Subject: Gantry palletizer for our board lines

We are the automation department of a group of packaging-board plants. We need a gantry palletizer with a vacuum gripper, so that nobody has to stack by hand any more. We will build it ourselves, twelve a year, one for each line.

It lifts flat-topped loads of up to 25 kg, from 850 x 800 to 1200 x 800 mm, and stacks them on 1200 x 800 pallets up to 1.3 m above the floor. The middle of the load must travel 2.0 m across, 1.9 m in depth and 1.3 m in height. Alternate layers are turned by 90 degrees. We need four loads a minute over two shifts, in a dry hall with a lot of board dust.

The bay is 4.2 m square with 5 m of headroom, and the load has to stay inside it too. A covered trench 0.6 m wide runs along its front edge. Nothing may stand on the trench or be anchored in it, but our infeed table bridges it, and loads there stand up to 0.3 m out over it.

Each bay has 400 V three-phase and air at 6 bar. The control cabinet and fence are ours. The emergency stop must be category 1 to EN 60204-1, and a load must not fall when the power fails.

Our workshop does steel fabrication and light machining. No mill here takes a 3 m weldment. Two fitters erect the machine with a lift truck that takes 400 kg at working height.

Parts and labour should stay under 45,000 euros a machine, without cabinet and fence.

## Design

**A frame that steps back from the trench**

The trench decides the frame. Posts at the four corners would put the front pair on it, so I set the front posts 770 mm behind the front runway and carry that runway on overhanging side beams. From the runway's front face to the base plates, 666 mm of floor stays free.

The overhang has to be stiff. With the bridge at one side and the carriage forward, I estimate 3.3 kN on one beam end. Square tube of 203.2 x 4 has a second moment of about 20 x 10^6 mm4. The overhang itself bends 3300 x 770³ / (3 x 210,000 x 20 x 10^6) = 0.12 mm, and the slope of the beam behind the post adds about 0.4. Half a millimetre is acceptable. Posts and runways use the same tube, so the frame needs only one section.

Across the hall the posts stand 3.7 m apart, so that a load passes between them over 2.0 m of travel. With the same 3.3 kN at its middle, a runway sags at most 3300 x 3700³ / (48 x 210,000 x 20 x 10^6) = 0.83 mm. Rail and rack sink together, and a stack of board does not feel it.

The whole machine weighs more than a tonne, too much for the truck in one piece. The rear posts and runway are welded into a portal of about 260 kg. The front posts, side beams and front runway are bolted on with M16 screws. Steel packers at the front flanges, 0 to 9.5 thick, take up welding error in the span between the runways.

**Straight rails without a long mill**

The rails need straight seats about 3 m long. Milling the welded runways is out, and shimming a rail at 48 screws is slow and leaves it unsupported between them. I use bright-drawn flat bar, 7.9 thick, clamped to a straightedge, levelled, and bedded in 1.6 mm of steel-filled epoxy. Its screws are tightened once the resin has cured. The plates under the bridge's two ends are recessed while loose, before welding, and the bridge is then bedded on its guide blocks in the same way.

The bridge is a 203 x 254 x 6.35 tube spanning 3,136 between its rails. Carriage, column, head and load come to about 162 kg, which bends it 0.1 mm at the middle. The column hangs 254 to one side of the tube's middle, which twists the bridge with about 162 x 9.81 x 0.254 = 404 N m. From the carriage's two rails the lever is only 143. They are 218 apart and take a pair of about 162 x 9.81 x 143 / 218 = 1,040 N. At the rear the bridge stands on a long truck with blocks at -70 and +430 from its middle, so the column's weight falls between them. The front foot can then be short.

**Three axes, three motors**

Across the hall (X) I move about 440 kg. At 3 m/s² that takes 1.32 kN. A 1.5 kW servo with a 7:1 gearbox on a 30 mm pitch radius gives 4.77 x 7 x 0.97 / 0.03 = 1,080 N rated and three times that at peak. Two synchronised motors would hold the bridge square, but cost a second servo, gearbox and drive. One motor turns a 25 mm cross shaft with a pinion at each end. The price is twist: the front pinion lags by about 0.6 mm while accelerating. The shaft runs in four bearing units, 930 to 975 apart. Each pinion sits on a locking bush, tightened when both are in mesh and the bridge is square.

For depth (Y), a rack would put motor and gearbox, 12 kg, on the carriage. A 32 mm AT10 belt leaves them on the bridge. The 0.75 kW servo with 15:1 gives 2.39 x 15 x 0.94 / 0.0637 = 530 N, against 162 x 3 = 486 N. The belt is set to 1,600 N a strand, so the pulley shaft carries 3.2 kN at rest and an estimated 4.6 kN at the drive's peak; its gearbox is rated for 6 kN.

For height (Z), a telescopic mast would stand lower but needs a second set of guides. With 5 m of headroom a single column can rise past the bridge, its top at 4.53 m. It is a 90 x 180 slotted aluminium profile, light and ready for rails and rack in its slots. I prefer a rack to a belt here, because a broken belt would drop the column. Column, head and load weigh about 118 kg, or 1,160 N. The 2 kW servo with 10:1 gives 2,060 N rated, and its brake holds 8 x 10 / 0.03 = 2,670 N. At 1.4 m/s this motor turns at 4,460 rpm, above its rated 3,000, so that speed is for short runs only.

**Turning, gripping and letting go**

The load needs only two angles, so a pneumatic swivel replaces a fourth servo axis, which also serves the price. Stopping a 1200 x 800 load from 90 degrees a second takes about 6 J, and the swivel's absorbers are rated for 20 J, leaving the rest for the head.

Six 85 mm cups on a 670 x 620 grid hold 6 x 286 = 1,716 N at -60 kPa. Braking at 3 m/s² with a friction of 0.45 asks 25 x (9.81 + 3 / 0.45) = 412 N. Porous board asks for twice that, 824 N, which 55 mm cups with their 720 N would miss. The height sensor sits 60 mm along its arm from the nearest cup, so that it looks past the rim. The ejectors' vacuum valves are open without current, and their air line is not dumped on a stop. Two cylinders push the board off the cups. If the head comes down on something, it slides up 100 mm on two 30 mm rods and a switch reports it. A 700 N gas spring holds it down otherwise.

**Making it**

At twelve a year nothing pays for a mould or a die. Tube and bar are sawn and drilled in jigs; most flat steel and aluminium parts start as laser or plasma blanks and are milled only where they need seats or counterbores. The belt covers, the post's duct and the chain tray are folded sheet. The two hoods over the X pinions are sintered nylon, since their shape would take several welded pieces. Rails, blocks, racks, servos, gearboxes, swivel, valves and chains are bought.

Three energy chains carry the lines. The valves ride on the head, so only two air lines and one bus cable pass through the Z chain. Dust decides the covers: the belt runs under a sheet cover, and strips close the screw holes of the Y rails.

The fitters stand the portal and posts, bolt on the beams and front runway, and bed the X seats. They lower the bridge with its cross shaft in place, fit the X drive, the Y rails and the carriage, raise the column from below and prop it until the Z drive is engaged. The Y drive and belt follow, then chains, head and lines. For a belt change the idler slackens by 20 mm.

**Check against the brief**

- Payload 25 kg: to be tested. With the load centred under the cups they hold 1,716 N against 412 N, four times, where porous board asks for twice; the grip on dusty board and the cups' evacuation time are to be tested.
- Load sizes: met; cups and feeler lie within 850 x 800.
- Travel: met, 2.2 x 2.1 x 1.5 m, of which 2.0 m across is clear over the whole depth. At the right-hand end of those 2.0 m a 1200 x 800 load held straight reaches 949 + 115 + 600 = 1,664 mm from the frame's middle, and the posts' inner faces stand at 1,748, which leaves 84; on the left it has more. With the posts 2.88 m apart, even the bare head would lose 220 or 460 mm across in the corners. Beyond the 2.0 m the two right-hand corners are barred, 200 mm across by 850 or 210 mm in depth, and zone switches stop the drives there. From 1.4 m/s an axis still runs on by 1400² / (2 x 3000) = 327 mm, too far for those 84, so the safety unit also watches the braking ramp ahead of these corners, by the encoders. A turning load needs these corners up to 20 mm wider, and only the controller's path guards that strip, so it turns loads away from the posts.
- Stack of 1.3 m: met; raised, the cups stand at 1.54 m and the feeler at 1.45 m.
- Quarter turn: met away from the posts. The side beams stay 0.6 m from the column's axis, and what turns at their height reaches about 0.3 m. The load's middle hangs 115 mm beside that axis and turns with it, so over the whole depth straight and turned layers share only 2,000 - 115 = 1,885 mm across. In the last 115 mm on the right, turned loads reach only a pallet whose middle lies 745 to 1,785 mm behind the front posts' middle. The pallet's place has still to be asked of the buyer; if it lies outside, the barred corners must be redrawn for turned loads.
- Four loads a minute: to be tested. Four strokes of 1.4 s, two crossings of 1.9 s and 1 s for gripping make 10.4 s of the 15 available.
- Two shifts in dust: to be tested. The racks run open in grease and need regular cleaning. The screw holes of the X and Z rails are still open in the model and must get caps.
- Bay: met, 4.13 m across from the air unit to the right-hand base plates, 3.7 m deep with a swinging 1200 x 800 load, and 4.53 m high.
- Trench: met, 666 mm free; an 800 mm deep load can be picked up about 335 mm out over it.
- Supplies: met, 400 V and 6 bar.
- Category 1 stop: provided for, as a 3 m/s² ramp, then torque off and brakes on; to be tested.
- Power failure: met at rest for as long as the site's air lasts, missed once that runs out. If the power goes with all three axes at speed, I estimate 800 N on the cups. Their 1,716 N cover that twice with only 7% to spare. By the brakes' rated torques, leaving out the rotors' inertia, it would be 25 x (22.6 + 7.05 / 0.45) = 957 N, which they don't cover twice. So the braking has to be worked out with that inertia, and larger cups fitted if they still fall short, before such a stop is tested with a full load of porous board. A battery in the cabinet frees the Z brake in short pulses to let the load down. Until it is down, an air receiver behind a check valve must feed the ejectors, with the gate locked. Its volume is to be worked out from the ejectors' air use and from the time that letting down takes, both still to be measured.
- No 3 m milling: met; the long seats are drawn bars, only drilled, tapped and bedded.
- Lifts under 400 kg: met; the rear portal is the heaviest, at about 260 kg.
- 45,000 euros: not costed; parts and labour have to be added up before release. The single X motor, air swivel, common tube and bedded seats serve it.

One more trade-off: the end buffers take an axis at 250 mm/s, not at full speed. They rely on the slow-down switches and the safety unit. That unit also starts the braking from the encoder's position, so that one failed switch cannot send an axis into its end at speed.

The model below still lacks the air receiver and the caps for the X and Z rails; these and the costing hold up its release.

design.py (build123d, millimetres) builds the pieces and their assembly, and ends with product, the parts list, where each made piece names the folder of its shop programs. Its other words: bodies: what moves as one, the first standing still; joins: how the copies of a body hold; joints: a tree, each at 0 in the pose drawn; holds_by: the pair that keeps a setting, or hand, or load; stops: copies that meet at the end of a range; loops: pins that close a linkage; couples: gears, screws, belts and cables; cables: drawn only; order: each copy with the way it comes from, and how far; show: about six seconds of the product at work; stands: false if it is held, hung or bolted down; mounted: what a wall, door or bench holds; yearly: how many are made in a year; spec: the ratings, loads, sizes and flows of such a product; drives: what moves each axis; tools: tool points with their payload; unit: two parts of one bought reducer or screw. Part 1 of 5:

FILE: design.py
"""Four-post gantry palletizer, 25 kg: bridge (X), carriage (Y), column (Z), air swivel and vacuum head."""
import math
from collections import defaultdict
from contextlib import contextmanager

from build123d import *


PX, NX, PY, NY, PZ, NZ = (1, 0, 0), (-1, 0, 0), (0, 1, 0), (0, -1, 0), (0, 0, 1), (0, 0, -1)
STANDING, HANGING = (Align.CENTER, Align.CENTER, Align.MIN), (Align.CENTER, Align.CENTER, Align.MAX)


def pair(half, middle=0):
    return [middle - half, middle + half]


def row(count, pitch, middle=0):
    return [middle + (k - (count - 1) / 2) * pitch for k in range(count)]


def grid(xs, ys):
    return [(x, y) for x in xs for y in ys]


def polar(r, degrees):
    return r * math.cos(math.radians(degrees)), r * math.sin(math.radians(degrees))


def bolt_circle(count, d, first=45):
    return [polar(d / 2, first + 360 * k / count) for k in range(count)]


def level(points, z):
    return [(x, y, z) for x, y in points]


# ---------------------------------------------------------------- stock and standards
T2, T3, T5, T6, T10, T13, T16, T19, T25, T38 = 1.9, 3.04, 4.76, 6.35, 9.53, 12.7, 15.88, 19.05, 25.4, 38.1  # sheet and plate
PITCH = {4: 0.7, 5: 0.8, 6: 1, 8: 1.25, 10: 1.5, 12: 1.75, 16: 2}
CORE = {4: 3.3, 5: 4.2, 6: 5, 8: 6.8, 10: 8.5, 12: 10.2, 16: 14}
CLEAR = {4: 4.5, 5: 5.5, 6: 6.6, 8: 9, 10: 11, 12: 13.5, 16: 18}
CAP_HEAD = {4: (7, 3), 5: (8.5, 4), 6: (10, 5), 8: (13, 6), 10: (16, 8), 12: (18, 10), 16: (24, 14)}  # ISO 4762: across, key
WASHER_T, THICK_WASHER_T = 1.6, 3
BEARING_BORE, BEARING_D, BEARING_W = 25, 47, 12  # 6005
LIFT_BEARING_D, LIFT_BEARING_W = 52, 15  # 6205
CIRCLIP_GROOVE, CIRCLIP_SLOT, CIRCLIP_T = 23.9, 1.3, 1.2  # DIN 471 for a 25 shaft
LOCK_D, LOCK_GRIP, LOCK_L, LOCK_NUT = 38, 22, 36, 36  # keyless locking bush for a 25 shaft

# ---------------------------------------------------------------- frame
TUBE, TUBE_R = 203.2, 12
WALL, BRIDGE_WALL = 4, 6.35
HALF = TUBE / 2
POST_X, FRONT_Y, REAR_Y = 1850, -770, 2420  # the front posts stand at y = 0
RUNWAY_Z, SIDE_Z = 2200, 2152  # undersides
MID_Y, RUNWAY_TOP, SIDE_MID = (FRONT_Y + REAR_Y) / 2, RUNWAY_Z + TUBE, SIDE_Z + HALF
# The flange's M16 screws go with the packer, so that they neither bottom on the runway nor run short: 35 long under 3, 40 from 3 to 7, 45 above
PACKER = T5  # nominal; each is chosen at erection, from 0 to 9.5, to bring the rails to the bridge's span
RUNWAY_L, SIDE_L, SIDE_Y = 2 * (POST_X + HALF - T5), REAR_Y - FRONT_Y - TUBE - 4 * T19 - PACKER, MID_Y + PACKER / 2
FRONT_POST_L, REAR_POST_L = SIDE_Z - 2 * T19 - T16, RUNWAY_Z - T16
BASE, BASE_LAND, ANCHOR_AT, GUSSET_AT, KNEE_AT = 315, 8, 160, 80, 42
DRAINS = bolt_circle(2, 200, 135)  # under the post
FLANGE_L, FLANGE_ACROSS, FLANGE_ALONG = 296, 75, 124
FLANGE_BOLTS, HEAD_BOLTS = grid(row(3, FLANGE_ACROSS), pair(FLANGE_ALONG)), grid(pair(FLANGE_ACROSS), pair(FLANGE_ALONG))
DUCT_W, DUCT_D, DUCT_BRIM, DUCT_L, DUCT_Z = 90, 72, 26, 1900, 1190
DUCT_SCREWS = grid(pair(60), row(3, 850))
SOCKET_Z, SOCKET_SCREWS = 500, grid(pair(17.5), pair(65))  # size 24 B heavy-duty connector
AIR_UNIT_Y, AIR_UNIT_Z, AIR_UNIT_SCREWS, DUMP_LEAD_Z = 35, 1200, grid(pair(42), [0]), 1080
GROMMET_D, LEAD_HOLE, CABLE_IN_Y, CABLE_OUT_Y = 50, 22, 2130, -570
FOLD_R = 2
CLIP, RISER_CLIP, CLIP_T = (23, 0, 11), (33, 18, 62), 3  # window: width, from and to above the seat
RISER_CLIPS, AIR_CLIPS, EARTH_Z, EARTH_SCREWS = grid([-15.5], pair(500, 250)), [(-20.5, 750)], 360, grid(pair(14), [0])

# ---------------------------------------------------------------- X axis; "IN" is measured inward from a runway's middle
BRIDGE_X, X_RANGE = -365, (-940, 1260)  # the raised head clears both side beams with the buffers squeezed
# No mill here takes a 3 m weldment, so each rail's seat is a bright-drawn bar. Clamped to a straightedge and levelled, it is bedded in
# steel-filled epoxy, and screwed tight once that has cured; the bridge is bedded on its four blocks likewise
SEAT_BAR, SEAT_T = 7.938, 9.525  # the bar, and its face above the tube
BED, SEAT_HOLE = SEAT_T - SEAT_BAR, 7.5  # the M6 screws leave a seat room to be lined up
X_SEAT_SPAN, X_SEAT_W, X_SEAT_IN, X_SEAT_SCREWS, X_RAIL_X = (-1520, 1420), 114.3, 14, grid(row(13, 240, -50), [58]), -25
RAIL_IN, STOP_IN, RACK_IN, HANGER_IN, X_CHAIN_IN = 27, 83, 116, 190, 190
RAIL_PITCH, RAIL_END, X_RAIL_HOLES, Y_RAIL_HOLES, Z_RAIL_HOLES = 60, 30, 48, 44, 32
RAIL_25, RAIL_20 = (23, 22, 13), (20, 17.5, 9)  # profile rails: width, height, screw seat
GUIDE_25, GUIDE_20 = 36, 30  # height over the block
BLOCK_25_SCREWS, BLOCK_20_SCREWS = grid(pair(22.5), pair(28.5)), grid(pair(18), pair(16))
MODULE, TEETH, BACKLASH, RACK_W, RACK_LINE = 2, 30, 0.15, 24, 22
TOOTH, PINION_R = math.pi * MODULE, MODULE * TEETH / 2
PINION_FACE, PINION_LEAD_IN, HUB_FILLET = 22, 0.8, 1.2
X_RACK_TEETH, Z_RACK_TEETH = 368, 260
X_RACK_SCREWS, Z_RACK_SCREWS, Z_RACK_EDGE = row(17, 20 * TOOTH, 9 * TOOTH), row(13, 20 * TOOTH), 9
X_SEAT_TOP = RUNWAY_TOP + SEAT_T
SHAFT_OUT = 160  # the cross shaft lies left of the bridge
SHAFT_X, SHAFT_Z = BRIDGE_X - SHAFT_OUT, X_SEAT_TOP + RACK_LINE + PINION_R
SHAFT_D, SHAFT_Y = 24.98, FRONT_Y + RACK_IN - PINION_FACE / 2
SHAFT_L, PINION_SPAN = REAR_Y - 1 - SHAFT_Y, 2 * (MID_Y - SHAFT_Y)
X_RACK_X = SHAFT_X + 25.5 * TOOTH
STRIKER_L, BUFFER_L = 101.6, 20
TRIP, OVERRUN = 5, 20  # past the end of a range: the limit switch, then the buffer
X_SLOW, Y_SLOW = 250, 395  # braking distances: a slow-down switch stands so far ahead of each limit switch
Z_SLOW = (110, 240)  # upward, where the weight helps the brake, and downward
X_STOP, X_STOP_SCREWS, X_STOP_SINK, X_BUFFER_Z = (70, 30, 32), [(32, 0), (55, 0)], 9.3, 19
X_ENDS = [(BRIDGE_X + end, out) for end, out in zip(X_RANGE, (-1, 1))]
X_STOP_FACES = [(x + out * (STRIKER_L / 2 + OVERRUN + BUFFER_L), out) for x, out in X_ENDS]
SWITCH, SWITCH_SCREWS, SWITCH_SEAT = (40, 26, 12), grid(pair(10), [0]), 7.5
SWITCH_SPOT, SWITCH_LEAD = 12, 45  # from a switch's middle: ahead to where it senses, back to its lead's hole
X_SWITCHES = [(x + out * (STRIKER_L / 2 + TRIP - SWITCH_SPOT - ahead), out) for x, out in X_ENDS for ahead in (0, X_SLOW)]
X_LEADS, X_LEAD_IN, X_LEAD_HOLE, X_LEADS_OUT = [x - out * SWITCH_LEAD for x, out in X_SWITCHES], 79, 12, -POST_X - 22
# Up to this X, or between these places of Y, the head clears the posts at any swivel angle, and so does a load held straight; beyond them a cam lies under the axis's zone switch
X_FREE, Y_FREE, CAM_W, CAM_SEAT = 1060, (-310, 730), 12.7, 10.5
X_CAM, X_ZONE_SWITCH = (245, 19.05), (200, 25)  # a cam's length and height; the switch's place under the truck
X_CAMS = [BRIDGE_X + X_ZONE_SWITCH[0] - SWITCH_SPOT + X_FREE + X_CAM[0] / 2]

# ---------------------------------------------------------------- bridge
SKIM, BLOCK_BAND, FIXTURE_HOLES = 2, pair(37, RAIL_IN), grid(pair(55), [125])  # foot and truck are recessed for their blocks before welding
TRUCK_FIXTURE_HOLES = grid([-55, 305], [-125])
BRIDGE_H, BRIDGE_L, FOOT_Z = 254, 2986, X_SEAT_TOP + GUIDE_25 - SKIM
BRIDGE_Z = FOOT_Z + T19
BRIDGE_MID, BRIDGE_TOP, BRIDGE_FACE = BRIDGE_Z + BRIDGE_H / 2, BRIDGE_Z + BRIDGE_H, BRIDGE_X + HALF
FOOT_HALF, FOOT_OUT, FOOT_IN, RIB_AT = 115, 40, 245, 70
FRONT_BLOCKS, REAR_BLOCKS = pair(RIB_AT), [-RIB_AT, 430]
FOOT_SCREWS = [(b + x, RAIL_IN + y) for b in FRONT_BLOCKS for x, y in BLOCK_25_SCREWS]
TRUCK_SCREWS = [(b + x, y - RAIL_IN) for b in REAR_BLOCKS for x, y in BLOCK_25_SCREWS]
X_DRIVE_SCREWS, HOOD_SCREWS, HOOD_EAR = row(3, 60, -35), grid(pair(10, -96), [79]), 6
UNIT_SCREWS, UNIT_FLANGE, UNIT_SET = grid([0], pair(49.5)), 13, 31  # two-bolt flanged unit, bore 25
GEARBOX_SCREWS, GEARBOX_SPIGOT, GEARBOX_L, OUTPUT_D, OUTPUT_L, OUTPUT_STEP = bolt_circle(4, 70), 60, 115, 20, 40, 14  # size 80 planetary
ANGLE_SIZE, ANGLE_SCREWS, ANGLE_SPIGOT, ANGLE_OUTPUT_L, ANGLE_DROP, ANGLE_REACH = 100, bolt_circle(4, 100), 80, 55, 120, 100  # right-angle gearbox
BIG_SERVO, SMALL_SERVO = (100, 95, 115, 245), (80, 70, 90, 160)  # flange, spigot, bolt circle, length
SERVO_FLANGE, SERVO_SHAFT, PLUG_L = 10, 19, 42
COUPLING_D, COUPLING_L, COUPLING_HUB, COUPLING_EYE, COUPLING_GAP, COUPLING_SCREW = 55, 66, 26, 27, 17, (-8, 19, 11)
X_GEARBOX_Y, PIN_D, PIN_L, PIN_IN = REAR_Y + FOOT_OUT + T13, 8, 50, 11
PIN_AT = X_GEARBOX_Y - COUPLING_GAP - COUPLING_L + PIN_IN - SHAFT_Y
KEY_W, KEY_H, KEY_L, KEY_DEPTH, KEY_IN = 8, 7, 22, 4, 15  # DIN 6885 for a 25 shaft; its middle from the shaft's end

# ---------------------------------------------------------------- Y axis
COLUMN_Y, Y_RANGE = 940, (-1160, 940)  # at the front end the raised head swivels clear of the chain tray
Y_RAIL_Y, Y_RAILS, Y_BLOCK_AT, CARRIAGE_HALF, CARRIAGE_TONGUE = 780, (-98, 120), 135, 180, 298  # heights count from the bridge's middle
Y_SEAT_L, Y_SEAT_W, Y_SEAT_EDGE, Y_SEAT_SCREWS = 2680, 44.45, 11, grid(row(12, 240), [-23])  # about the rail, y away from the other one
CORNER_FILL = 8  # how far the upper bed runs round the tube's corner
STRIP_W, STRIP_T = 13, 0.3  # the cover strip over a rail's screws
Y_STOP, Y_STOP_Z, Y_STOP_BAR, Y_STOP_SCREWS, BIG_BUFFER_L, Y_BUFFER_AT = (45, 50, 50.8), 13, 76.2, grid([0], [-15, 39]), 40, 32
Y_STOP_PLACES = [(COLUMN_Y + end + out * (reach + OVERRUN + BIG_BUFFER_L + Y_STOP[0] / 2), out) for end, reach, out in zip(Y_RANGE, (CARRIAGE_TONGUE, CARRIAGE_HALF), (-1, 1))]
Y_CAM, Y_ZONE_SWITCH = (435, 15.875), (-15, -21)  # a cam's length and height; the switch's place behind the carriage
Y_CAMS = [COLUMN_Y + Y_ZONE_SWITCH[0] + SWITCH_SPOT + Y_FREE[k > 0] + k * Y_CAM[0] / 2 for k in (-3, -1, 1)]
FLAG_AT, FLAG_T, FLAG_SCREWS = 30, 15.875, grid([0], pair(18))
Y_SWITCHES = [(COLUMN_Y + FLAG_AT + end + out * (T19 / 2 + TRIP - ahead) - SWITCH_SPOT, z) for end, out in zip(Y_RANGE, (-1, 1)) for ahead, z in zip((0, Y_SLOW), pair(50))]
HUB_AT, HUB_LEAD, HUB_SCREWS, HUB_PORTS, HUB_H = (-250, 85), 130, grid(pair(74), [0]), row(7, 20), 30
BRIDGE_LEADS = [*((y - SWITCH_LEAD, z) for y, z in Y_SWITCHES), (2270, 50)]  # where the switches' leads enter the tube
BRIDGE_CLIPS, COVER_CLIPS, BRIDGE_EARTH = grid(row(6, 500, 950), [-35]), pair(400, 1000), (-400, -60)
COVER_CLIP_X = 60
LOOM_Y, LOOM_OUT = FRONT_Y + X_CHAIN_IN + 108, 124  # where the lines rise between the tube and the cross shaft
LOOM_CLIP, LOOM_CLIP_AT = (38, 9, 36), (LOOM_Y - 31, -105)  # one keeps them off that shaft, a second keeps them on the cover
IDLER_Y, PULLEY_Y, PULLEY_D, PULLEY_TEETH, PULLEY_W, BELT_W, BELT_T, BELT_PITCH = -595, 2385, 125.5, 40, 40, 32, 2, 10  # AT10
PULLEY_Z, BELT_TOOTH = BRIDGE_TOP + 15, 2.5
IDLER_D = PULLEY_D - 2 * BELT_TOOTH  # the belt rides on its tooth tips, at the pulley's pitch radius
BELT_Z = PULLEY_Z + PULLEY_W / 2
IDLER_WEB, SLIDE_TAIL, SLIDE_SCREWS, JACK_Z, JACK_L, JACK_GAP = 8, 170, grid(pair(22), [92, 142]), 7, 50, 32
SLACKEN, TIGHTEN = 20, 8  # the idler's travel
SPACER_L = PULLEY_Z + IDLER_WEB - BRIDGE_TOP - T13
CAP_SCREWS, COLLAR_T = bolt_circle(4, 60), 6
Y_DRIVE_SCREWS, ANGLE_SINK = grid(pair(45), row(3, 45, -130)), 7
COVER_HALF, COVER_SKIRT, NOSE_Y, NOSE_H, PILLAR_L = 120, 50, -655, 76, 70
COVER_L, COVER_TOP, NOSE_R = (PULLEY_Y - NOSE_Y - 1) / 2, BRIDGE_TOP + PILLAR_L + T2, COVER_HALF - FOLD_R - T2

# ---------------------------------------------------------------- carriage and column
CARRIAGE_X = BRIDGE_FACE + SEAT_T + GUIDE_20
CARRIAGE_FACE = CARRIAGE_X + T38
CELL, PORT_IN, SLOT_LIP = 45, 7, 4  # slotted profiles, 10 mm slot
COLUMN_X, COLUMN_Z, COLUMN_L, Z_RANGE = CARRIAGE_FACE + GUIDE_20 + CELL, 2580, 1920, (-1500, 0)
COLUMN_PORTS, MAST_PORTS = grid(pair(CELL - PORT_IN), pair(2 * CELL - PORT_IN)), grid(pair(CELL - PORT_IN), pair(CELL - PORT_IN))
Z_RAIL_AT, Z_BLOCKS, Z_DRIVE_Z = 1.5 * CELL, (2660, 2920), 2805
Z_RACK_BACK = COLUMN_X + CELL / 2 + Z_RACK_EDGE
Z_DRIVE_X, Z_RACK_Z = Z_RACK_BACK - RACK_LINE - PINION_R, Z_DRIVE_Z + 120 * TOOTH
Z_AXIS_OUT, Z_GEARBOX_Y, Z_PINION_Y = Z_DRIVE_X - CARRIAGE_FACE, COLUMN_Y - 270, COLUMN_Y - 2 * CELL - 1
Z_SHAFT_L, Z_BEARINGS, Z_SHOULDER_D = 125, (29, 76), 31  # the bearings' near faces, from the pinion's end
Z_SPACER_L, CIRCLIP_AT = Z_BEARINGS[1] - Z_BEARINGS[0] - LIFT_BEARING_W, Z_BEARINGS[1] + LIFT_BEARING_W
HOUSING_Y, HOUSING_SEAT = Z_PINION_Y - Z_BEARINGS[0], CIRCLIP_AT - Z_BEARINGS[0] + 0.2  # 0.2 of end float
HOUSING_L, HOUSING_OUT, HOUSING_HALF, HOUSING_LIP = HOUSING_Y - Z_GEARBOX_Y - T13, 58, 63.5, 46
CHAMBER_D, CHAMBER_AT, WINDOW_W, WINDOW_R, PILOT_D, PILOT_DEPTH, PILOT_L = 62, 65, 56, 10, 84, 12, 3
HOUSING_SCREWS, Z_PLATE_SCREWS, PINION_CAP_SCREWS = grid(pair(48), [16, 118]), grid(pair(40), pair(56)), grid(pair(15), pair(36))
GUARD_AT, GUARD_SCREWS, SHIELD_SCREWS = 22, grid([0], pair(35)), grid(pair(15), [-22])
Z_STOP, Z_STOP_LANE, Z_STOP_SCREWS, Z_BUFFERS, NOSE_W, NOSE_REACH = (54, 60, 28), -17, grid([0], pair(15)), pair(13.5), 50, 28
Z_STOP_FACES = [(COLUMN_Z + Z_RANGE[1] + OVERRUN + BUFFER_L, -1), (COLUMN_Z + COLUMN_L + Z_RANGE[0] - OVERRUN - BUFFER_L, 1)]  # for the column's foot and its cap
Z_LIMITS, Z_SWITCH_LANE, DOG_L, DOG_T = ((2650, 1), (2685, -1)), 25, 60, 15.875  # where a switch senses, and the way of the travel that it ends
Z_SPOTS = sorted(z - out * ahead for (z, out), slow in zip(Z_LIMITS, Z_SLOW) for ahead in (0, slow))
Z_SWITCHES = [(z + lead * SWITCH_SPOT, lead) for z, lead in zip(Z_SPOTS, (1, -1, 1, 1))]  # a switch's middle, and the way that its lead leaves
DOGS = [z - end - out * (TRIP + DOG_L / 2) for (z, out), end in zip(Z_LIMITS, Z_RANGE[::-1])]
ARM_L, ARM_LEGS, ARM_REACH = 110, (20, 9), CARRIAGE_X - BRIDGE_X - PULLEY_D / 2 - BELT_T
ARM_LEVELS = (-27, -20, 12, 27)  # from the belt's middle: 8 over the tube and 7 under the cover's skirt
ARM_SCREWS, CLAMP_SCREWS = grid(row(3, 36), [0]), grid(row(3, 40), pair(20.5))
TRUNK, TRUNK_R, TRUNK_X, TRUNK_Z, TRUNK_SCREWS = (38.1, 88.9, 1.6, 900), 3, 30, 3220, pair(350)  # the column's cable duct
STRAP_Z, STRAP_L, STRAP_T = 3100, 65, 2

# ---------------------------------------------------------------- energy chains
CHAIN_H, CHAIN_W, CHAIN_CHEEK, CHAIN_TAIL, CHAIN_SCREWS = 44, 100, 8, 50, pair(32)
LINK = {"X": 80, "Y": 62, "Z": 62}
BEND_LINKS = {"X": 3, "Y": 5, "Z": 8}  # links in the half turn
CHAIN_R = {axis: pitch / 2 / math.sin(math.pi / 2 / BEND_LINKS[axis]) for axis, pitch in LINK.items()}
LINK_STOP = {"X": 61, "Y": 37, "Z": 37}  # degrees that a link bends before it meets its stop; backward it goes 1
RUNS = {"X": (6, 8), "Y": (10, 8), "Z": (13, 0)}  # straight links in the fixed and the moving run: half the travel in all
X_CHAIN_END = 60
X_CHAIN_START = BRIDGE_X + X_CHAIN_END + (RUNS["X"][1] - RUNS["X"][0]) * LINK["X"]
TRAY_L, TRAY_W, TRAY_BACK, TRAY_LIP, TRAY_SCREWS, TRAY_SCREW_Z = 2960, 147, 85, 45, row(7, 460), 68
TRAY_Z = FOOT_Z - T10 - 2 * CHAIN_R["X"] - CHAIN_H - T3
PILLAR_ROWS = row(3, 375, 750)  # from a cover's nose
COVER_SCREWS, Y_CHAIN_START = grid(CHAIN_SCREWS, PILLAR_ROWS), PULLEY_Y - PILLAR_ROWS[-1]
Y_CHAIN_END = Y_CHAIN_START + (RUNS["Y"][0] - RUNS["Y"][1]) * LINK["Y"]
SADDLE, SADDLE_R = (127, 76.2, 50), 8
SHELF_T, SHELF_TOP = T10, COVER_TOP + 2 * CHAIN_R["Y"] + CHAIN_H + T5 - SADDLE[1]
CARRIAGE_TOP, SHELF_SCREWS, SHELF_HUB, SHELF_EARTH = SHELF_TOP - SHELF_T, row(3, 65), (-35, 140), (-165, 240)
ANGLE_R, ANGLE_FOOT, ANGLE_SCREW, SHELF_ANGLE_H, HEAD_ANGLE_H = 8, 45, 30, 100, 60
CHAIN_GUIDE_H, CHAIN_GUIDE_FRONT = 290, 92  # the shelf angle runs on as a guide for the standing chain
HEAD_ANGLE_X, HEAD_ANGLE_Z = COLUMN_X + CELL / 2 - ANGLE_SCREW, SHELF_TOP + SHELF_ANGLE_H + RUNS["Z"][0] * LINK["Z"]  # on the column's back
Z_CHAIN_X, Z_CHAIN_Y = HEAD_ANGLE_X - CHAIN_H / 2 - 2 * CHAIN_R["Z"], COLUMN_Y + 2 * CELL + HEAD_ANGLE_H
SHELF_ANGLE_X = Z_CHAIN_X - CHAIN_H / 2

# ---------------------------------------------------------------- wrist and tool, about the column's axis
LIFT, ROD_D, ROD_SEAT, ROD_AT, BUSH_SPAN = 100, 30, 25, grid([0], pair(CELL)), 250  # crash slide
BUSH_D, BUSH_L, BUSH_PILOT, BUSH_SCREWS = 45, 64, 8, bolt_circle(8, 54.5)  # LM30UU; the lower ones also centre the tubes on the foot
GUIDE_L, RING_SCREWS = BUSH_SPAN + BUSH_L - BUSH_PILOT, BUSH_SCREWS[::2]
GUIDE_TOP, ROD_COLLAR_D, ROD_COLLAR_T, CRASH_TIP = GUIDE_L + T3, 42, 14, 22
FLOAT_Z, FLOAT_RIB, ROD_L = COLUMN_Z - T19 - LIFT - T38, 30, GUIDE_TOP + T19 + LIFT + ROD_SEAT
DAMPER_AT, DAMPER_L, DAMPER_OUT, DAMPER_SCREWS = (-CELL / 2, 2 * CELL + 24), 150, LIFT + 10, (30, 52)  # hold-down gas spring
DAMPER_LEG, DAMPER_WALL = 63.5, 9.525  # its angle
FLOAT_W, FLOAT_FRONT, ADAPTER_D, ADAPTER_SCREWS = 120, 100, 208, grid(pair(45), pair(50))
SWIVEL_D, SWIVEL_H, SWIVEL_RING, TABLE_D, TABLE_H = 200, 66, (214, 22), 150, 16  # the ring holds the table's bearing: across, high
SWIVEL_SCREWS, SWIVEL_SPIGOT, SWIVEL_FLAT, SWIVEL_CLOCK = bolt_circle(4, 176), 60, 93, 45
TOOL_SCREWS, TOOL_SPIGOT, TOOL_DOWEL = bolt_circle(6, 100, 0), 63, [(0, 50)]  # ISO 9409-1-100-6-M8
DOWEL_SLOT, DOWEL_OUT = (11, PIN_D + 0.03), 8  # the dowel only clocks the disc, in a radial slot
DISC_D, DISC_Z, DISC_SCREWS = 244, FLOAT_Z - T25 - SWIVEL_H - TABLE_H - T19, grid(pair(66), pair(66))
HOSE_CLIP, HOSE_CLIP_AT = (33, 2, 22), 114
HEAD_D, HEAD_Z, FRAME_TOP = 228, DISC_Z - T19, 1650
DECK_TOP, FRAME_MID = FRAME_TOP + T13, FRAME_TOP - CELL / 2
FRAME_X, CUP_PITCH, ARM_PITCH, CROSS_ARM_L, SPINES = 115, 335, 310, 750, (-120, 220)
CUPS = grid(pair(CUP_PITCH, FRAME_X), row(3, ARM_PITCH))
DECK_SCREWS = [*grid(SPINES, [-122, -50, 50, 122]), (-80, 0)]
STRUT_LEAN, STRUT_TOP_X, STUB_L, PIVOT_AT, CHEEK_HOLES = 21.5, 89, 60, 34, (0, 80, 150)
STRUT_RISE = HEAD_Z - DECK_TOP - 2 * PIVOT_AT
STRUT_SPAN, STRUT_FOOT_X = STRUT_RISE / math.cos(math.radians(STRUT_LEAN)), STRUT_TOP_X + STRUT_RISE * math.tan(math.radians(STRUT_LEAN))
CUP_D, CUP_H, CUP_Z, CUP_GIVE, STEM_D, STEM_L, SLEEVE_D, SLEEVE_L = 85, 30, 1570, 20, 8, 317, 12, 170
G18, G14 = 9.73, 13.16  # G1/8 and G1/4 ports
STRIPPERS, STROKE, BARREL_L, BARREL_SCREWS = grid(pair(300, FRAME_X), [230]), 80, 174, grid(pair(16.25), pair(16.25))  # ISO 15552, bore 32
STRIPPER_SCREWS = grid([-12, 12], [ARM_PITCH - STRIPPERS[0][1]])
PAD_D, PAD_L, GUARD_D, GUARD_BORE, GUARD_L, GUARD_FLOOR, BOSS_HOLE = 54, 76, 62, 58, 92, 5, 31
ROD_END, ROD_PITCH, PAD_THREAD = -26 - STROKE, 1.25, 25  # ISO 15552 rod, M10 x 1.25, extended
PAD_Z = FRAME_TOP + T10 + ROD_END - PAD_L
HOLDER_AT, HOLDER_W, HOLDER_SCREWS, HOLDER_SWITCH = (22, -ARM_PITCH - CELL / 2 - 20), 40, (25, 58), 37
FEELER_D, FEELER_TIP, FEELER_Z = 16, (24, 40), 1450
BOX_AT, BOX, BOX_FEET, BOX_SCREWS, BOX_GLANDS = (-100, -95), (200, 80, 195), 25, grid(pair(82), pair(28)), row(5, 30, 15)
SIDE_GLAND, GLAND_M, GLAND_L, GLAND_NUTS = (BOX[0] / 2, 22, 180), 20, 26, (29, 19, 29, 19, 19)  # on top M16, and M25 for each five coil leads
MAST_GUSSET, MAST_GUSSET_SCREWS, MAST_GUSSET_TOE = [(5, 0), (185, 0), (185, 12), (40, 140), (5, 140)], grid([CELL / 2], [30, 110]), 160
VALVES_AT, VALVE_ROWS, MANIFOLD_SCREWS, VALVE_PLATE_SCREWS = (-100, 2164), row(5, 34), grid(pair(34), pair(94)), grid(pair(CELL / 2), pair(80))
MANIFOLD_HALF, VALVE_HALF, VALVE_TOP, COIL_Z, COIL_L, SUPPLY_PORTS = 103, 100, 60, 42, 40, grid(pair(11), [94])
EJECTORS, EJECTOR_SCREWS, EJECTOR_PORTS, EJECTOR_H = grid([345], pair(64)), grid([0], pair(20)), row(3, 20), 70
EJECTOR_INLETS = (38, 20)  # supply, blow-off
GAUGE_X, GAUGE_SCREWS = 150, grid(pair(22), [0])
RANGER_X, RANGER_SCREWS, RANGER_OUT, RANGER_H, RANGER_PLUG_L = 390, grid(pair(12), [0]), 18, 160, 70  # stack height sensor


# ================================================================ features
def at(origin=(0, 0, 0), z=PZ, x=None):
    """A place by its origin and the ways of its z and x axes."""
    return Plane(tuple(origin), x_dir=x or (PY if abs(tuple(z)[0]) > 0.99 else PX), z_dir=z).location


def block(xs, ys, zs, mode=Mode.ADD):
    with Locations((sum(xs) / 2, sum(ys) / 2, sum(zs) / 2)):
        Box(*(abs(b - a) for a, b in (xs, ys, zs)), mode=mode)


def boss(d, height, points=((0, 0, 0),), face=PZ):
    with Locations(*[at(p, face) for p in points]):
        Cylinder(d / 2, height, align=STANDING)


def drill(d, depth, points, face=PZ):
    with Locations(*[at(p, face) for p in points]):
        Cylinder(d / 2, depth, align=HANGING, mode=Mode.SUBTRACT)


def blind_tap(m, depth, points, face=PZ):
    drill(m, depth, points, face)
    drill(CORE[m], depth + 3 * PITCH[m], points, face)


def counterbore(m, sink, depth, points, face=PZ):
    drill(CLEAR[m], depth, points, face)
    drill(CAP_HEAD[m][0] + 1, sink, points, face)


def prism(corners, length, r=0, plane=Plane.XY, mode=Mode.ADD):
    with BuildSketch(plane) as outline:
        Polygon(*corners, align=None)
        if r:
            fillet(outline.vertices(), r)
    extrude(outline.sketch, length, dir=plane.z_dir, mode=mode)


def slab(xs, ys, thickness, r=0, z=0):
    prism([(xs[0], ys[0]), (xs[1], ys[0]), (xs[1], ys[1]), (xs[0], ys[1])], thickness, r, Plane.XY.offset(z))


def hexagon(flats, z, height, mode=Mode.ADD):
    prism(bolt_circle(6, flats / math.cos(math.pi / 6), 0), height, plane=Plane.XY.offset(z), mode=mode)


def turned(profile, mode=Mode.ADD):
    """A body of revolution about z, from (diameter, z) corners."""
    with BuildSketch(Plane.XZ) as half:
        Polygon(*[(d / 2, z) for d, z in profile], align=None)
    revolve(half.sketch, Axis.Z, mode=mode)


def box_tube(plane, length, w=TUBE, h=TUBE, wall=WALL, r=TUBE_R):
    with BuildSketch(plane) as section:
        RectangleRounded(w, h, r)
        RectangleRounded(w - 2 * wall, h - 2 * wall, r - wall, mode=Mode.SUBTRACT)
    extrude(section.sketch, length / 2, both=True)


def gusset(reach, height, toe, top=10):
    prism([(0, 0), (reach, 0), (reach, toe), (top, height), (0, height)], T10, plane=Plane.XY.offset(-T10 / 2))


def folded(path, t, r, plane, length):
    """Sheet bent square at each corner of path, which is the middle of its thickness."""
    points = [Vector(p) for p in path]
    normals = [(b - a).normalized().cross(Vector(NZ)) for a, b in zip(points, points[1:])]
    shifts = [normals[0], *(a + b for a, b in zip(normals, normals[1:])), normals[-1]]
    left, right = ([p + s * (side * t / 2) for p, s in zip(points, shifts)] for side in (1, -1))
    with BuildSketch(plane) as section:
        Polygon(*right, *left[::-1], align=None)
        for k in range(1, len(points) - 1):
            inner, outer = (left, right) if normals[k - 1].cross(normals[k]).Z > 0 else (right, left)
            fillet(section.vertices().sort_by_distance(inner[k])[0], r)
            fillet(section.vertices().sort_by_distance(outer[k])[0], r + t)
    extrude(section.sketch, length, dir=plane.z_dir)


def slotted_profile(nx, ny, length):
    """Aluminium profile of nx by ny cells, with a T-slot in each cell's face and M8 screw ports."""
    w, h = nx * CELL, ny * CELL
    mouths = [Location((x, s * h / 2), 90 - 90 * s) for x in row(nx, CELL) for s in (1, -1)]
    mouths += [Location((s * w / 2, y), -90 * s) for y in row(ny, CELL) for s in (1, -1)]
    slot = [(5, 1), (5, -SLOT_LIP), (8.5, -SLOT_LIP), (8.5, -10.5), (6, -12.5)]
    backing = [(10.7, 0), (10.7, -11.6), (6.8, -14.7)]
    with BuildSketch() as rooms:
        if nx == 1:
            with Locations(*grid(pair(16.3), pair(16.3))):
                Rectangle(9, 9)
            Circle(CORE[8] / 2)
        else:
            Rectangle(w - 5, h - 5)
            if ny > nx:
                Rectangle(w, 2.5, mode=Mode.SUBTRACT)
            with Locations(*mouths):
                Polygon(*[(-x, y) for x, y in backing], *backing[::-1], align=None, mode=Mode.SUBTRACT)
            with Locations(*grid(pair(w / 2), pair(h / 2))):
                Rectangle(26, 26, mode=Mode.SUBTRACT)
            with Locations(*grid(pair(w / 2 - PORT_IN), pair(h / 2 - PORT_IN))):
                Circle(CORE[8] / 2)
    with BuildSketch() as section:
        RectangleRounded(w, h, 2)
        with Locations(*mouths):
            Polygon(*[(-x, y) for x, y in slot], *slot[::-1], align=None, mode=Mode.SUBTRACT)
        add(rooms.sketch, mode=Mode.SUBTRACT)
    extrude(section.sketch, length, dir=PZ)


def gearbox_seat(z, face, spigot=GEARBOX_SPIGOT):
    """Spigot seat and shaft hole for a gearbox, in a drive plate."""
    drill(spigot, 4, [(0, 0, z)], face)
    drill(36, T19, [(0, 0, z)], face)


def pinion_teeth():
    pressure = math.radians(20)
    base, root, tip = PINION_R * math.cos(pressure), PINION_R - 1.25 * MODULE, PINION_R + MODULE

    def flank(r, middle, side):
        roll = math.acos(min(base / r, 1))
        half = (TOOTH / 2 - BACKLASH) / (2 * PINION_R) + math.tan(pressure) - pressure - math.tan(roll) + roll
        return polar(r, middle + side * math.degrees(half))

    with BuildSketch() as outline:
        with BuildLine():
            for a in (360 * k / TEETH for k in range(TEETH)):
                for side in (-1, 1):
                    Line(flank(root, a, side), flank(base, a, side))
                    ThreePointArc(*(flank(r, a, side) for r in (base, PINION_R, tip)))
                ThreePointArc(flank(tip, a, -1), polar(tip, a), flank(tip, a, 1))
                Line(flank(root, a, 1), flank(root, a + 360 / TEETH, -1))
        make_face()
    extrude(outline.sketch, PINION_FACE, dir=PZ)


def rail_section(size, play=0.0):
    w, h = size[0] / 2 + play, size[1]
    side = [(w, 0), (w, 0.3 * h + play), (w - 3, 0.3 * h + 3), (w - 3, h - 7), (w, h - 4 - play), (w, h - 2), (w - 2, h + play)]
    return side + [(-y, z) for y, z in side[::-1]]


def cam_screws(cam):
    return grid(pair(cam[0] / 2 - 40), [0])


def rail_length(holes):
    return (holes - 1) * RAIL_PITCH + 2 * RAIL_END


# ================================================================ frame
def make_base_plate():
    span = (-HALF - BASE_LAND, BASE - HALF - BASE_LAND)
    with BuildPart() as p:
        slab(span, span, T16, 4)
        drill(CLEAR[16], T16, level([(0, ANCHOR_AT), (ANCHOR_AT, ANCHOR_AT), (ANCHOR_AT, 0)], T16))
        drill(CLEAR[6], T16, level(DRAINS, T16))
    return p.part


def make_foot_gusset():
    with BuildPart() as p:
        gusset(96, 200, 38)
    return p.part


def make_knee():
    with BuildPart() as p:
        gusset(185, 100, 8)
    return p.part


def make_front_post():
    with BuildPart() as p:
        box_tube(Plane.XY.offset(T16 + FRONT_POST_L / 2), FRONT_POST_L)
    return p.part


def make_rear_post():
    with BuildPart() as p:
        box_tube(Plane.XY.offset(T16 + REAR_POST_L / 2), REAR_POST_L)
    return p.part


def make_cable_post():
    with BuildPart() as p:
        add(make_rear_post())
        drill(4, WALL, [(x, HALF, DUCT_Z + z) for x, z in DUCT_SCREWS + RISER_CLIPS], PY)
        drill(4, WALL, [(-HALF, AIR_UNIT_Y - y, AIR_UNIT_Z + z) for y, z in AIR_UNIT_SCREWS + AIR_CLIPS], NX)
    return p.part


def make_earth_pad():  # its face is left bare
    with BuildPart() as p:
        slab(pair(26), pair(14), T10, 4)
        drill(6, T10, level(EARTH_SCREWS, T10))
    return p.part


def joint_plate(holes, d, t=T19):
    with BuildPart() as p:
        slab(pair(HALF), pair(FLANGE_L / 2), t, 3)
        drill(d, t, level(holes, t))
    return p.part


def make_post_head():
    return joint_plate(HEAD_BOLTS, CLEAR[16])


def make_beam_pad():
    return joint_plate(HEAD_BOLTS, 16)


def make_beam_flange():
    return joint_plate(FLANGE_BOLTS, CLEAR[16])


def make_runway_flange():
    return joint_plate(FLANGE_BOLTS, 16)


def make_flange_packer():
    return joint_plate(FLANGE_BOLTS, CLEAR[16], PACKER)


def make_right_beam():
    with BuildPart() as p:
        box_tube(Plane.XZ, SIDE_L)
        drill(7, WALL, [(0, 0, HALF)])  # weld vent
    return p.part


def make_left_beam():
    with BuildPart() as p:
        box_tube(Plane.XZ, SIDE_L)
        drill(GROMMET_D, WALL, [(-HALF, CABLE_IN_Y - SIDE_Y, 0)], NX)
        drill(GROMMET_D, WALL, [(HALF, CABLE_OUT_Y - SIDE_Y, 0)], PX)
    return p.part


def make_rear_runway():
    with BuildPart() as p:
        box_tube(Plane.YZ, RUNWAY_L)
        drill(X_LEAD_HOLE + 7, WALL, [(x, -X_LEAD_IN, HALF) for x in X_LEADS])
        drill(LEAD_HOLE, WALL, [(X_LEADS_OUT, HALF, HALF / 2)], PY)
        drill(6, WALL, [(x, -y, HALF) for x, y in X_SEAT_SCREWS])
        drill(4, WALL, [(cam + x, X_ZONE_SWITCH[1], HALF) for cam in X_CAMS for x, _ in cam_screws(X_CAM)])
    return p.part


def make_front_runway():
    with BuildPart() as p:
        box_tube(Plane.YZ, RUNWAY_L)
        drill(4, WALL, [(x, HALF, TRAY_Z + TRAY_SCREW_Z - RUNWAY_Z - HALF) for x in TRAY_SCREWS], PY)
        drill(6, WALL, level(X_SEAT_SCREWS, HALF))
    return p.part


def make_runway_cap():
    with BuildPart() as p:
        slab(pair(HALF), pair(HALF), T5, TUBE_R)
    return p.part


def make_x_seat():  # rail and rack lie on the same drawn face
    taps = [(6, grid(row(X_RAIL_HOLES, RAIL_PITCH, X_RAIL_X), [RAIL_IN])), (7, [(X_RACK_X + x, RACK_IN) for x in X_RACK_SCREWS]),
            (8, [(face + out * x, STOP_IN) for face, out in X_STOP_FACES for x, _ in X_STOP_SCREWS]), (SEAT_HOLE, X_SEAT_SCREWS)]
    with BuildPart() as p:
        slab(X_SEAT_SPAN, (X_SEAT_IN, X_SEAT_IN + X_SEAT_W), SEAT_BAR, z=BED)
        for d, points in taps:
            drill(d, SEAT_BAR, level(points, SEAT_T))
    return p.part


def make_rear_seat():
    front = make_x_seat()
    with BuildPart() as p:
        mirror(front, about=Plane.XZ)
        drill(4, SEAT_BAR, [(s + x, -STOP_IN, SEAT_T) for s, _ in X_SWITCHES for x, _ in SWITCH_SCREWS])
        drill(X_LEAD_HOLE, SEAT_BAR, [(x, -X_LEAD_IN, SEAT_T) for x in X_LEADS])
    return p.part


def epoxy_bed(xs, ys, screws, hole):
    with BuildPart() as p:
        slab(xs, ys, BED)
        drill(hole, BED, level(screws, BED))
    return p.part


def make_front_bed():
    return epoxy_bed(X_SEAT_SPAN, (X_SEAT_IN, HALF - TUBE_R), X_SEAT_SCREWS, CLEAR[8])


def make_rear_bed():  # dammed off under the switches and their leads
    front = make_front_bed()
    with BuildPart() as p:
        mirror(front, about=Plane.XZ)
        for x, out in X_SWITCHES:
            block(pair(40, x - out * SWITCH_LEAD / 2), (-HALF, 12 - X_LEAD_IN), (0, BED), Mode.SUBTRACT)
    return p.part


def zone_cam(cam):
    length, h = cam
    with BuildPart() as p:
        Box(length, CAM_W, h, align=STANDING)
        counterbore(4, h - CAM_SEAT, h, level(cam_screws(cam), h))
    return p.part


def make_x_cam():
    return zone_cam(X_CAM)


def make_x_stop():
    length, w, h = X_STOP
    with BuildPart() as p:
        slab((0, length), pair(w / 2), h, 2)
        counterbore(8, X_STOP_SINK, h, level(X_STOP_SCREWS, h))
        blind_tap(6, 14, [(0, 0, X_BUFFER_Z)], NX)
    return p.part


DUCT_PATH = [(s * x, y) for s, order in ((-1, 1), (1, -1)) for x, y in
             [(DUCT_W / 2 + DUCT_BRIM, T2 / 2), ((DUCT_W - T2) / 2, T2 / 2), ((DUCT_W - T2) / 2, DUCT_D - T2 / 2)][::order]]
TRAY_PATH = [(T3 / 2, TRAY_BACK), (T3 / 2, T3 / 2), (TRAY_W - T3 / 2, T3 / 2), (TRAY_W - T3 / 2, TRAY_LIP)]


def make_post_duct():
    with BuildPart() as p:
        folded(DUCT_PATH, T2, FOLD_R, Plane.XY.offset(-DUCT_L / 2), DUCT_L)
        drill(4.8, T2, [(x, T2, z) for x, z in DUCT_SCREWS], PY)
        drill(CLEAR[4], T2, [(-DUCT_W / 2, DUCT_D / 2 + y, SOCKET_Z - DUCT_Z + z) for y, z in SOCKET_SCREWS], NX)
        block(pair(T2, -DUCT_W / 2), pair(18, DUCT_D / 2), pair(55, SOCKET_Z - DUCT_Z), Mode.SUBTRACT)
        drill(X_LEAD_HOLE, T2, [(-DUCT_W / 2, DUCT_D / 2, DUMP_LEAD_Z - DUCT_Z)], NX)
    return p.part


def make_chain_tray():
    with BuildPart() as p:
        folded(TRAY_PATH, T3, T3, Plane.YZ.offset(-TRAY_L / 2), TRAY_L)
        drill(4.8, T3, [(x, T3, TRAY_SCREW_Z) for x in TRAY_SCREWS], PY)
        drill(CLEAR[6], T3, [(X_CHAIN_START, X_CHAIN_IN - HALF + y, T3) for y in CHAIN_SCREWS])
    return p.part


# ================================================================ bridge
def make_bridge_tube():
    with BuildPart() as p:
        box_tube(Plane.XZ.offset(-MID_Y), BRIDGE_L, h=BRIDGE_H, wall=BRIDGE_WALL)
        top = [(x, IDLER_Y + y) for x, y in SLIDE_SCREWS] + [(x, end) for x, y in COVER_SCREWS for end in (NOSE_Y + y, PULLEY_Y - y)]
        drill(6, BRIDGE_WALL, level(top, BRIDGE_H / 2))
        drill(8, BRIDGE_WALL, [(x, PULLEY_Y + y, BRIDGE_H / 2) for x, y in Y_DRIVE_SCREWS])
        drill(6, BRIDGE_WALL, [(HALF, Y_RAIL_Y + x, z + side * y) for z, side in zip(Y_RAILS, (-1, 1)) for x, y in Y_SEAT_SCREWS], PX)
        drill(4, BRIDGE_WALL, [(HALF, y + along, z) for y, z in Y_SWITCHES for along, _ in SWITCH_SCREWS], PX)
        drill(4, BRIDGE_WALL, [(HALF, y + along, Y_ZONE_SWITCH[1]) for y in Y_CAMS for along, _ in cam_screws(Y_CAM)], PX)
        drill(X_LEAD_HOLE, BRIDGE_WALL, [(HALF, y, z) for y, z in BRIDGE_LEADS], PX)
        drill(4, BRIDGE_WALL, [(-HALF, HUB_AT[0] + along, HUB_AT[1]) for along, _ in HUB_SCREWS], NX)
        drill(4, BRIDGE_WALL, [(-HALF, y, z) for y, z in (*BRIDGE_CLIPS, LOOM_CLIP_AT)], NX)
        drill(6, BRIDGE_WALL, [(-HALF, BRIDGE_EARTH[0], BRIDGE_EARTH[1] + z) for z, _ in EARTH_SCREWS], NX)
        drill(LEAD_HOLE, BRIDGE_WALL, [(-HALF, HUB_AT[0] + HUB_LEAD, HUB_AT[1])], NX)
    return p.part


def make_bridge_end():
    with BuildPart() as p:
        slab(pair(HALF), pair(BRIDGE_H / 2), T10, TUBE_R)
    return p.part


def make_bridge_foot():
    with BuildPart() as p:
        slab(pair(FOOT_HALF), (-FOOT_OUT, FOOT_IN), T19, 4)
        block(pair(FOOT_HALF), BLOCK_BAND, (0, SKIM + BED), Mode.SUBTRACT)
        drill(CLEAR[6], T19, level(FIXTURE_HOLES, T19))
        drill(10.5, T19, level(FOOT_SCREWS, T19))  # wide holes take up what the packers leave of the span
        drill(6, T19, level(HOOD_SCREWS, T19))
        drill(10.5, T19, [(X_CHAIN_END, X_CHAIN_IN + y, T19) for y in CHAIN_SCREWS])
    return p.part


def make_chain_pad():  # gives the X chain's upper run headroom
    with BuildPart() as p:
        slab(pair(20), pair(CHAIN_W / 2), T10, 4)
        drill(6, T10, level(grid([0], CHAIN_SCREWS), T10))
    return p.part


TRUCK_SPAN = (-FOOT_HALF, REAR_BLOCKS[1] + 45)


def truck_blank():
    (heel, tip), edge = TRUCK_SPAN, FOOT_OUT + SKIM
    with BuildPart() as p:
        prism([(heel, -FOOT_IN), (FOOT_HALF, -FOOT_IN), (tip, -135), (tip, edge), (heel, edge)], T19, 4)
    return p.part


def make_bridge_truck():
    with BuildPart() as p:
        add(truck_blank())
        block(TRUCK_SPAN, [-y for y in BLOCK_BAND], (0, SKIM + BED), Mode.SUBTRACT)
        block(TRUCK_SPAN, (FOOT_OUT, FOOT_OUT + SKIM), (0, T19), Mode.SUBTRACT)  # squares the X drive plate to the cross shaft
        drill(CLEAR[8], T19, level(TRUCK_SCREWS, T19))
        drill(CLEAR[6], T19, level(TRUCK_FIXTURE_HOLES, T19))
        blind_tap(4, 10, [(X_ZONE_SWITCH[0] + x, X_ZONE_SWITCH[1], 0) for x, _ in SWITCH_SCREWS], NZ)
        drill(6, T19, [(x, -y, T19) for x, y in HOOD_SCREWS])
        blind_tap(8, 20, [(x, FOOT_OUT, T19 / 2) for x in X_DRIVE_SCREWS], PY)
    return p.part


def make_bridge_rib():
    with BuildPart() as p:
        gusset(90, 130, 12)
    return p.part


def make_truck_rib():
    with BuildPart() as p:
        gusset(290, 130, 12)
    return p.part


def make_striker():
    with BuildPart() as p:
        Box(STRIKER_L, 31.75, 20, align=HANGING)
    return p.part


def make_hanger():
    reach = SHAFT_OUT - HALF
    with BuildPart() as p:
        prism([(-20, -70), (20, -70), (38, -20), (38, 18), (reach, 18), (reach, 85), (-20, 70), (-38, 20), (-38, -20)], T13)
        drill(34, T13, [(0, 0, T13)])
        drill(10, T13, level(UNIT_SCREWS, T13))
    return p.part


def make_y_seat():
    with BuildPart() as p:
        slab(pair(Y_SEAT_L / 2), (Y_SEAT_EDGE - Y_SEAT_W, Y_SEAT_EDGE), SEAT_BAR, z=BED)
        drill(5, SEAT_BAR, [(x, 0, SEAT_T) for x in row(Y_RAIL_HOLES, RAIL_PITCH)])
        drill(SEAT_HOLE, SEAT_BAR, level(Y_SEAT_SCREWS, SEAT_T))
    return p.part


def y_bed(edge):
    return epoxy_bed(pair(Y_SEAT_L / 2), (Y_SEAT_EDGE - Y_SEAT_W, edge), Y_SEAT_SCREWS, CLEAR[8])


def make_lower_bed():
    return y_bed(Y_SEAT_EDGE)


def make_upper_bed():  # fills the tube's corner behind the rail, and is struck off level with the tube's top
    top = BRIDGE_H / 2 - Y_RAILS[1]
    layer = y_bed(top)
    with BuildPart() as p:
        add(layer)
        with BuildSketch(Plane.YZ):
            with Locations((top, 0)):
                Rectangle(TUBE_R, CORNER_FILL, align=Align.MAX)
            with Locations((top - TUBE_R, -TUBE_R)):
                Circle(TUBE_R, mode=Mode.SUBTRACT)
        extrude(amount=Y_SEAT_L / 2, both=True)
    return p.part


def make_block_bed():
    return epoxy_bed(pair(29), pair(35), BLOCK_25_SCREWS, 10.5)


def make_switch_pad():  # shimmed to give its switch a gap of 2
    with BuildPart() as p:
        Box(SWITCH[0], 25.4, SEAT_T, align=STANDING)
        drill(CLEAR[4], SEAT_T, level(SWITCH_SCREWS, SEAT_T))
    return p.part


def make_y_cam():
    return zone_cam(Y_CAM)


def make_stop_pad():
    with BuildPart() as p:
        slab(pair(34), (-37, 58), T19, 4)
        drill(8, T19, level(Y_STOP_SCREWS, T19))
    return p.part

def make_y_stop():
    length, w, h = Y_STOP
    with BuildPart() as p:
        Box(length, w, h, align=STANDING)
        block(pair(length / 2), (0, Y_STOP_BAR - w / 2), (0, T19))
        counterbore(8, h - T19, h, level(Y_STOP_SCREWS, h))
        drill(8, length, [(length / 2, 0, Y_BUFFER_AT)], PX)
    return p.part


def make_jack_block():
    with BuildPart() as p:
        Box(70, T19, T19, align=STANDING)
        drill(8, T19, [(0, T19 / 2, JACK_Z)], PY)
    return p.part


def make_cross_shaft():  # too long to be keyed on the mill, so its coupling is clamped and cross-pinned
    with BuildPart() as p:
        boss(SHAFT_D, SHAFT_L)
        drill(PIN_D, SHAFT_D, [(SHAFT_D / 2, 0, PIN_AT)], PX)
    return p.part


def make_pinion():  # locked on the cross shaft once both are in mesh and the bridge is square
    with BuildPart() as p:
        pinion_teeth()
        drill(LOCK_D, PINION_FACE, [(0, 0, PINION_FACE)])
        chamfer([e for f in p.faces().filter_by(Plane.XY) for e in f.inner_wires()[0].edges()], PINION_LEAD_IN)
    return p.part


def make_front_hood():
    """Over an X pinion, to 4 above the rack; its origin is the middle of the pinion's outer face"""
    low, seat, face_in = 4 + MODULE - PINION_R, BRIDGE_Z - SHAFT_Z, SHAFT_Y - FRONT_Y
    with BuildPart() as p:
        for r, start, end, mode in ((38, -4.5, LOCK_L + 4, Mode.ADD), (35, -1.5, PINION_FACE + 2, Mode.SUBTRACT), (25, 0, LOCK_L + 4, Mode.SUBTRACT), (14.5, -4.5, 0, Mode.SUBTRACT)):
            with BuildSketch(Plane.XZ.offset(-end)):
                Circle(r)
                Rectangle(2 * r, 40, align=(Align.CENTER, Align.MAX))
            extrude(amount=end - start, mode=mode)
        block((20, 38), (-16, -4.5), (seat, seat + 15))
        slab((20, 83), (-36, -16), HOOD_EAR, z=seat)
        split(bisect_by=Plane.XY.offset(low))
        drill(CLEAR[6], HOOD_EAR, [(x + SHAFT_OUT, y - face_in, seat + HOOD_EAR) for x, y in HOOD_SCREWS])
    return p.part


def make_rear_hood():
    front = make_front_hood()
    with BuildPart() as p:
        mirror(front, about=Plane.XZ)
    return p.part


X_PLATE_SCREWS = [(SHAFT_OUT + x, FOOT_Z + T19 / 2 - SHAFT_Z) for x in X_DRIVE_SCREWS]


def make_x_drive_plate():
    with BuildPart() as p:
        prism([(-45, -45), (60, -45), (205, -26), (205, 14), (60, 45), (-45, 45)], T13, 6)
        gearbox_seat(0, NZ)
        drill(CLEAR[6], T13, level(GEARBOX_SCREWS, T13))
        drill(10.5, T13, level(X_PLATE_SCREWS, T13))  # play to line the gearbox up with the shaft
    return p.part


def make_y_drive_plate():
    with BuildPart() as p:
        slab(pair(NOSE_R - 4), (-192, 0), T13)
        boss(2 * (NOSE_R - 4), T13)  # closes the cover under the pulley
        fillet(p.edges().filter_by(Axis.Z).group_by(Axis.Y)[0], 20)
        gearbox_seat(0, NZ, ANGLE_SPIGOT)
        counterbore(8, ANGLE_SINK, T13, level(ANGLE_SCREWS, T13))
        drill(CLEAR[8], T13, level(Y_DRIVE_SCREWS, T13))
    return p.part


AXLE_L, AXLE_HEAD, AXLE_SINK, AXLE_THREAD = 46, (30, 3), 3.2, 18
AXLE_OUTSIDE = [(AXLE_HEAD[0], 0), AXLE_HEAD, (BEARING_BORE - 0.01, AXLE_HEAD[1]), (BEARING_BORE - 0.01, AXLE_L - 1), (BEARING_BORE - 2, AXLE_L)]


def make_idler_slide():
    with BuildPart() as p:
        slab(pair(40), (-35, SLIDE_TAIL), T13, 6)
        with BuildSketch():
            with Locations(*[(x, y + (TIGHTEN - SLACKEN) / 2) for x, y in SLIDE_SCREWS]):
                SlotCenterToCenter(SLACKEN + TIGHTEN, 9, rotation=90)
        extrude(amount=T13, mode=Mode.SUBTRACT)
        drill(BEARING_BORE, T13, [(0, 0, T13)])
        drill(AXLE_HEAD[0] + 2, AXLE_SINK, [(0, 0, 0)], NZ)
    return p.part


IDLER_FLANGE, IDLER_RIM, IDLER_SEAT = 134, 3, BEARING_D - 0.02  # N7, since the outer rings turn; the cap clamps them too
IDLER_BORE = [(104, PULLEY_W), (104, PULLEY_W - IDLER_WEB), (BEARING_D + 1, PULLEY_W - IDLER_WEB), (IDLER_SEAT, PULLEY_W - IDLER_WEB - 0.5),
              (IDLER_SEAT, IDLER_WEB), (42, IDLER_WEB), (42, 0)]


def make_idler():
    with BuildPart() as p:
        turned([(IDLER_FLANGE, 0), (IDLER_FLANGE, IDLER_RIM), (IDLER_D, IDLER_RIM), (IDLER_D, PULLEY_W - IDLER_RIM),
                (IDLER_FLANGE, PULLEY_W - IDLER_RIM), (IDLER_FLANGE, PULLEY_W), *IDLER_BORE])
        blind_tap(4, 11, level(CAP_SCREWS, PULLEY_W - IDLER_WEB))
    return p.part
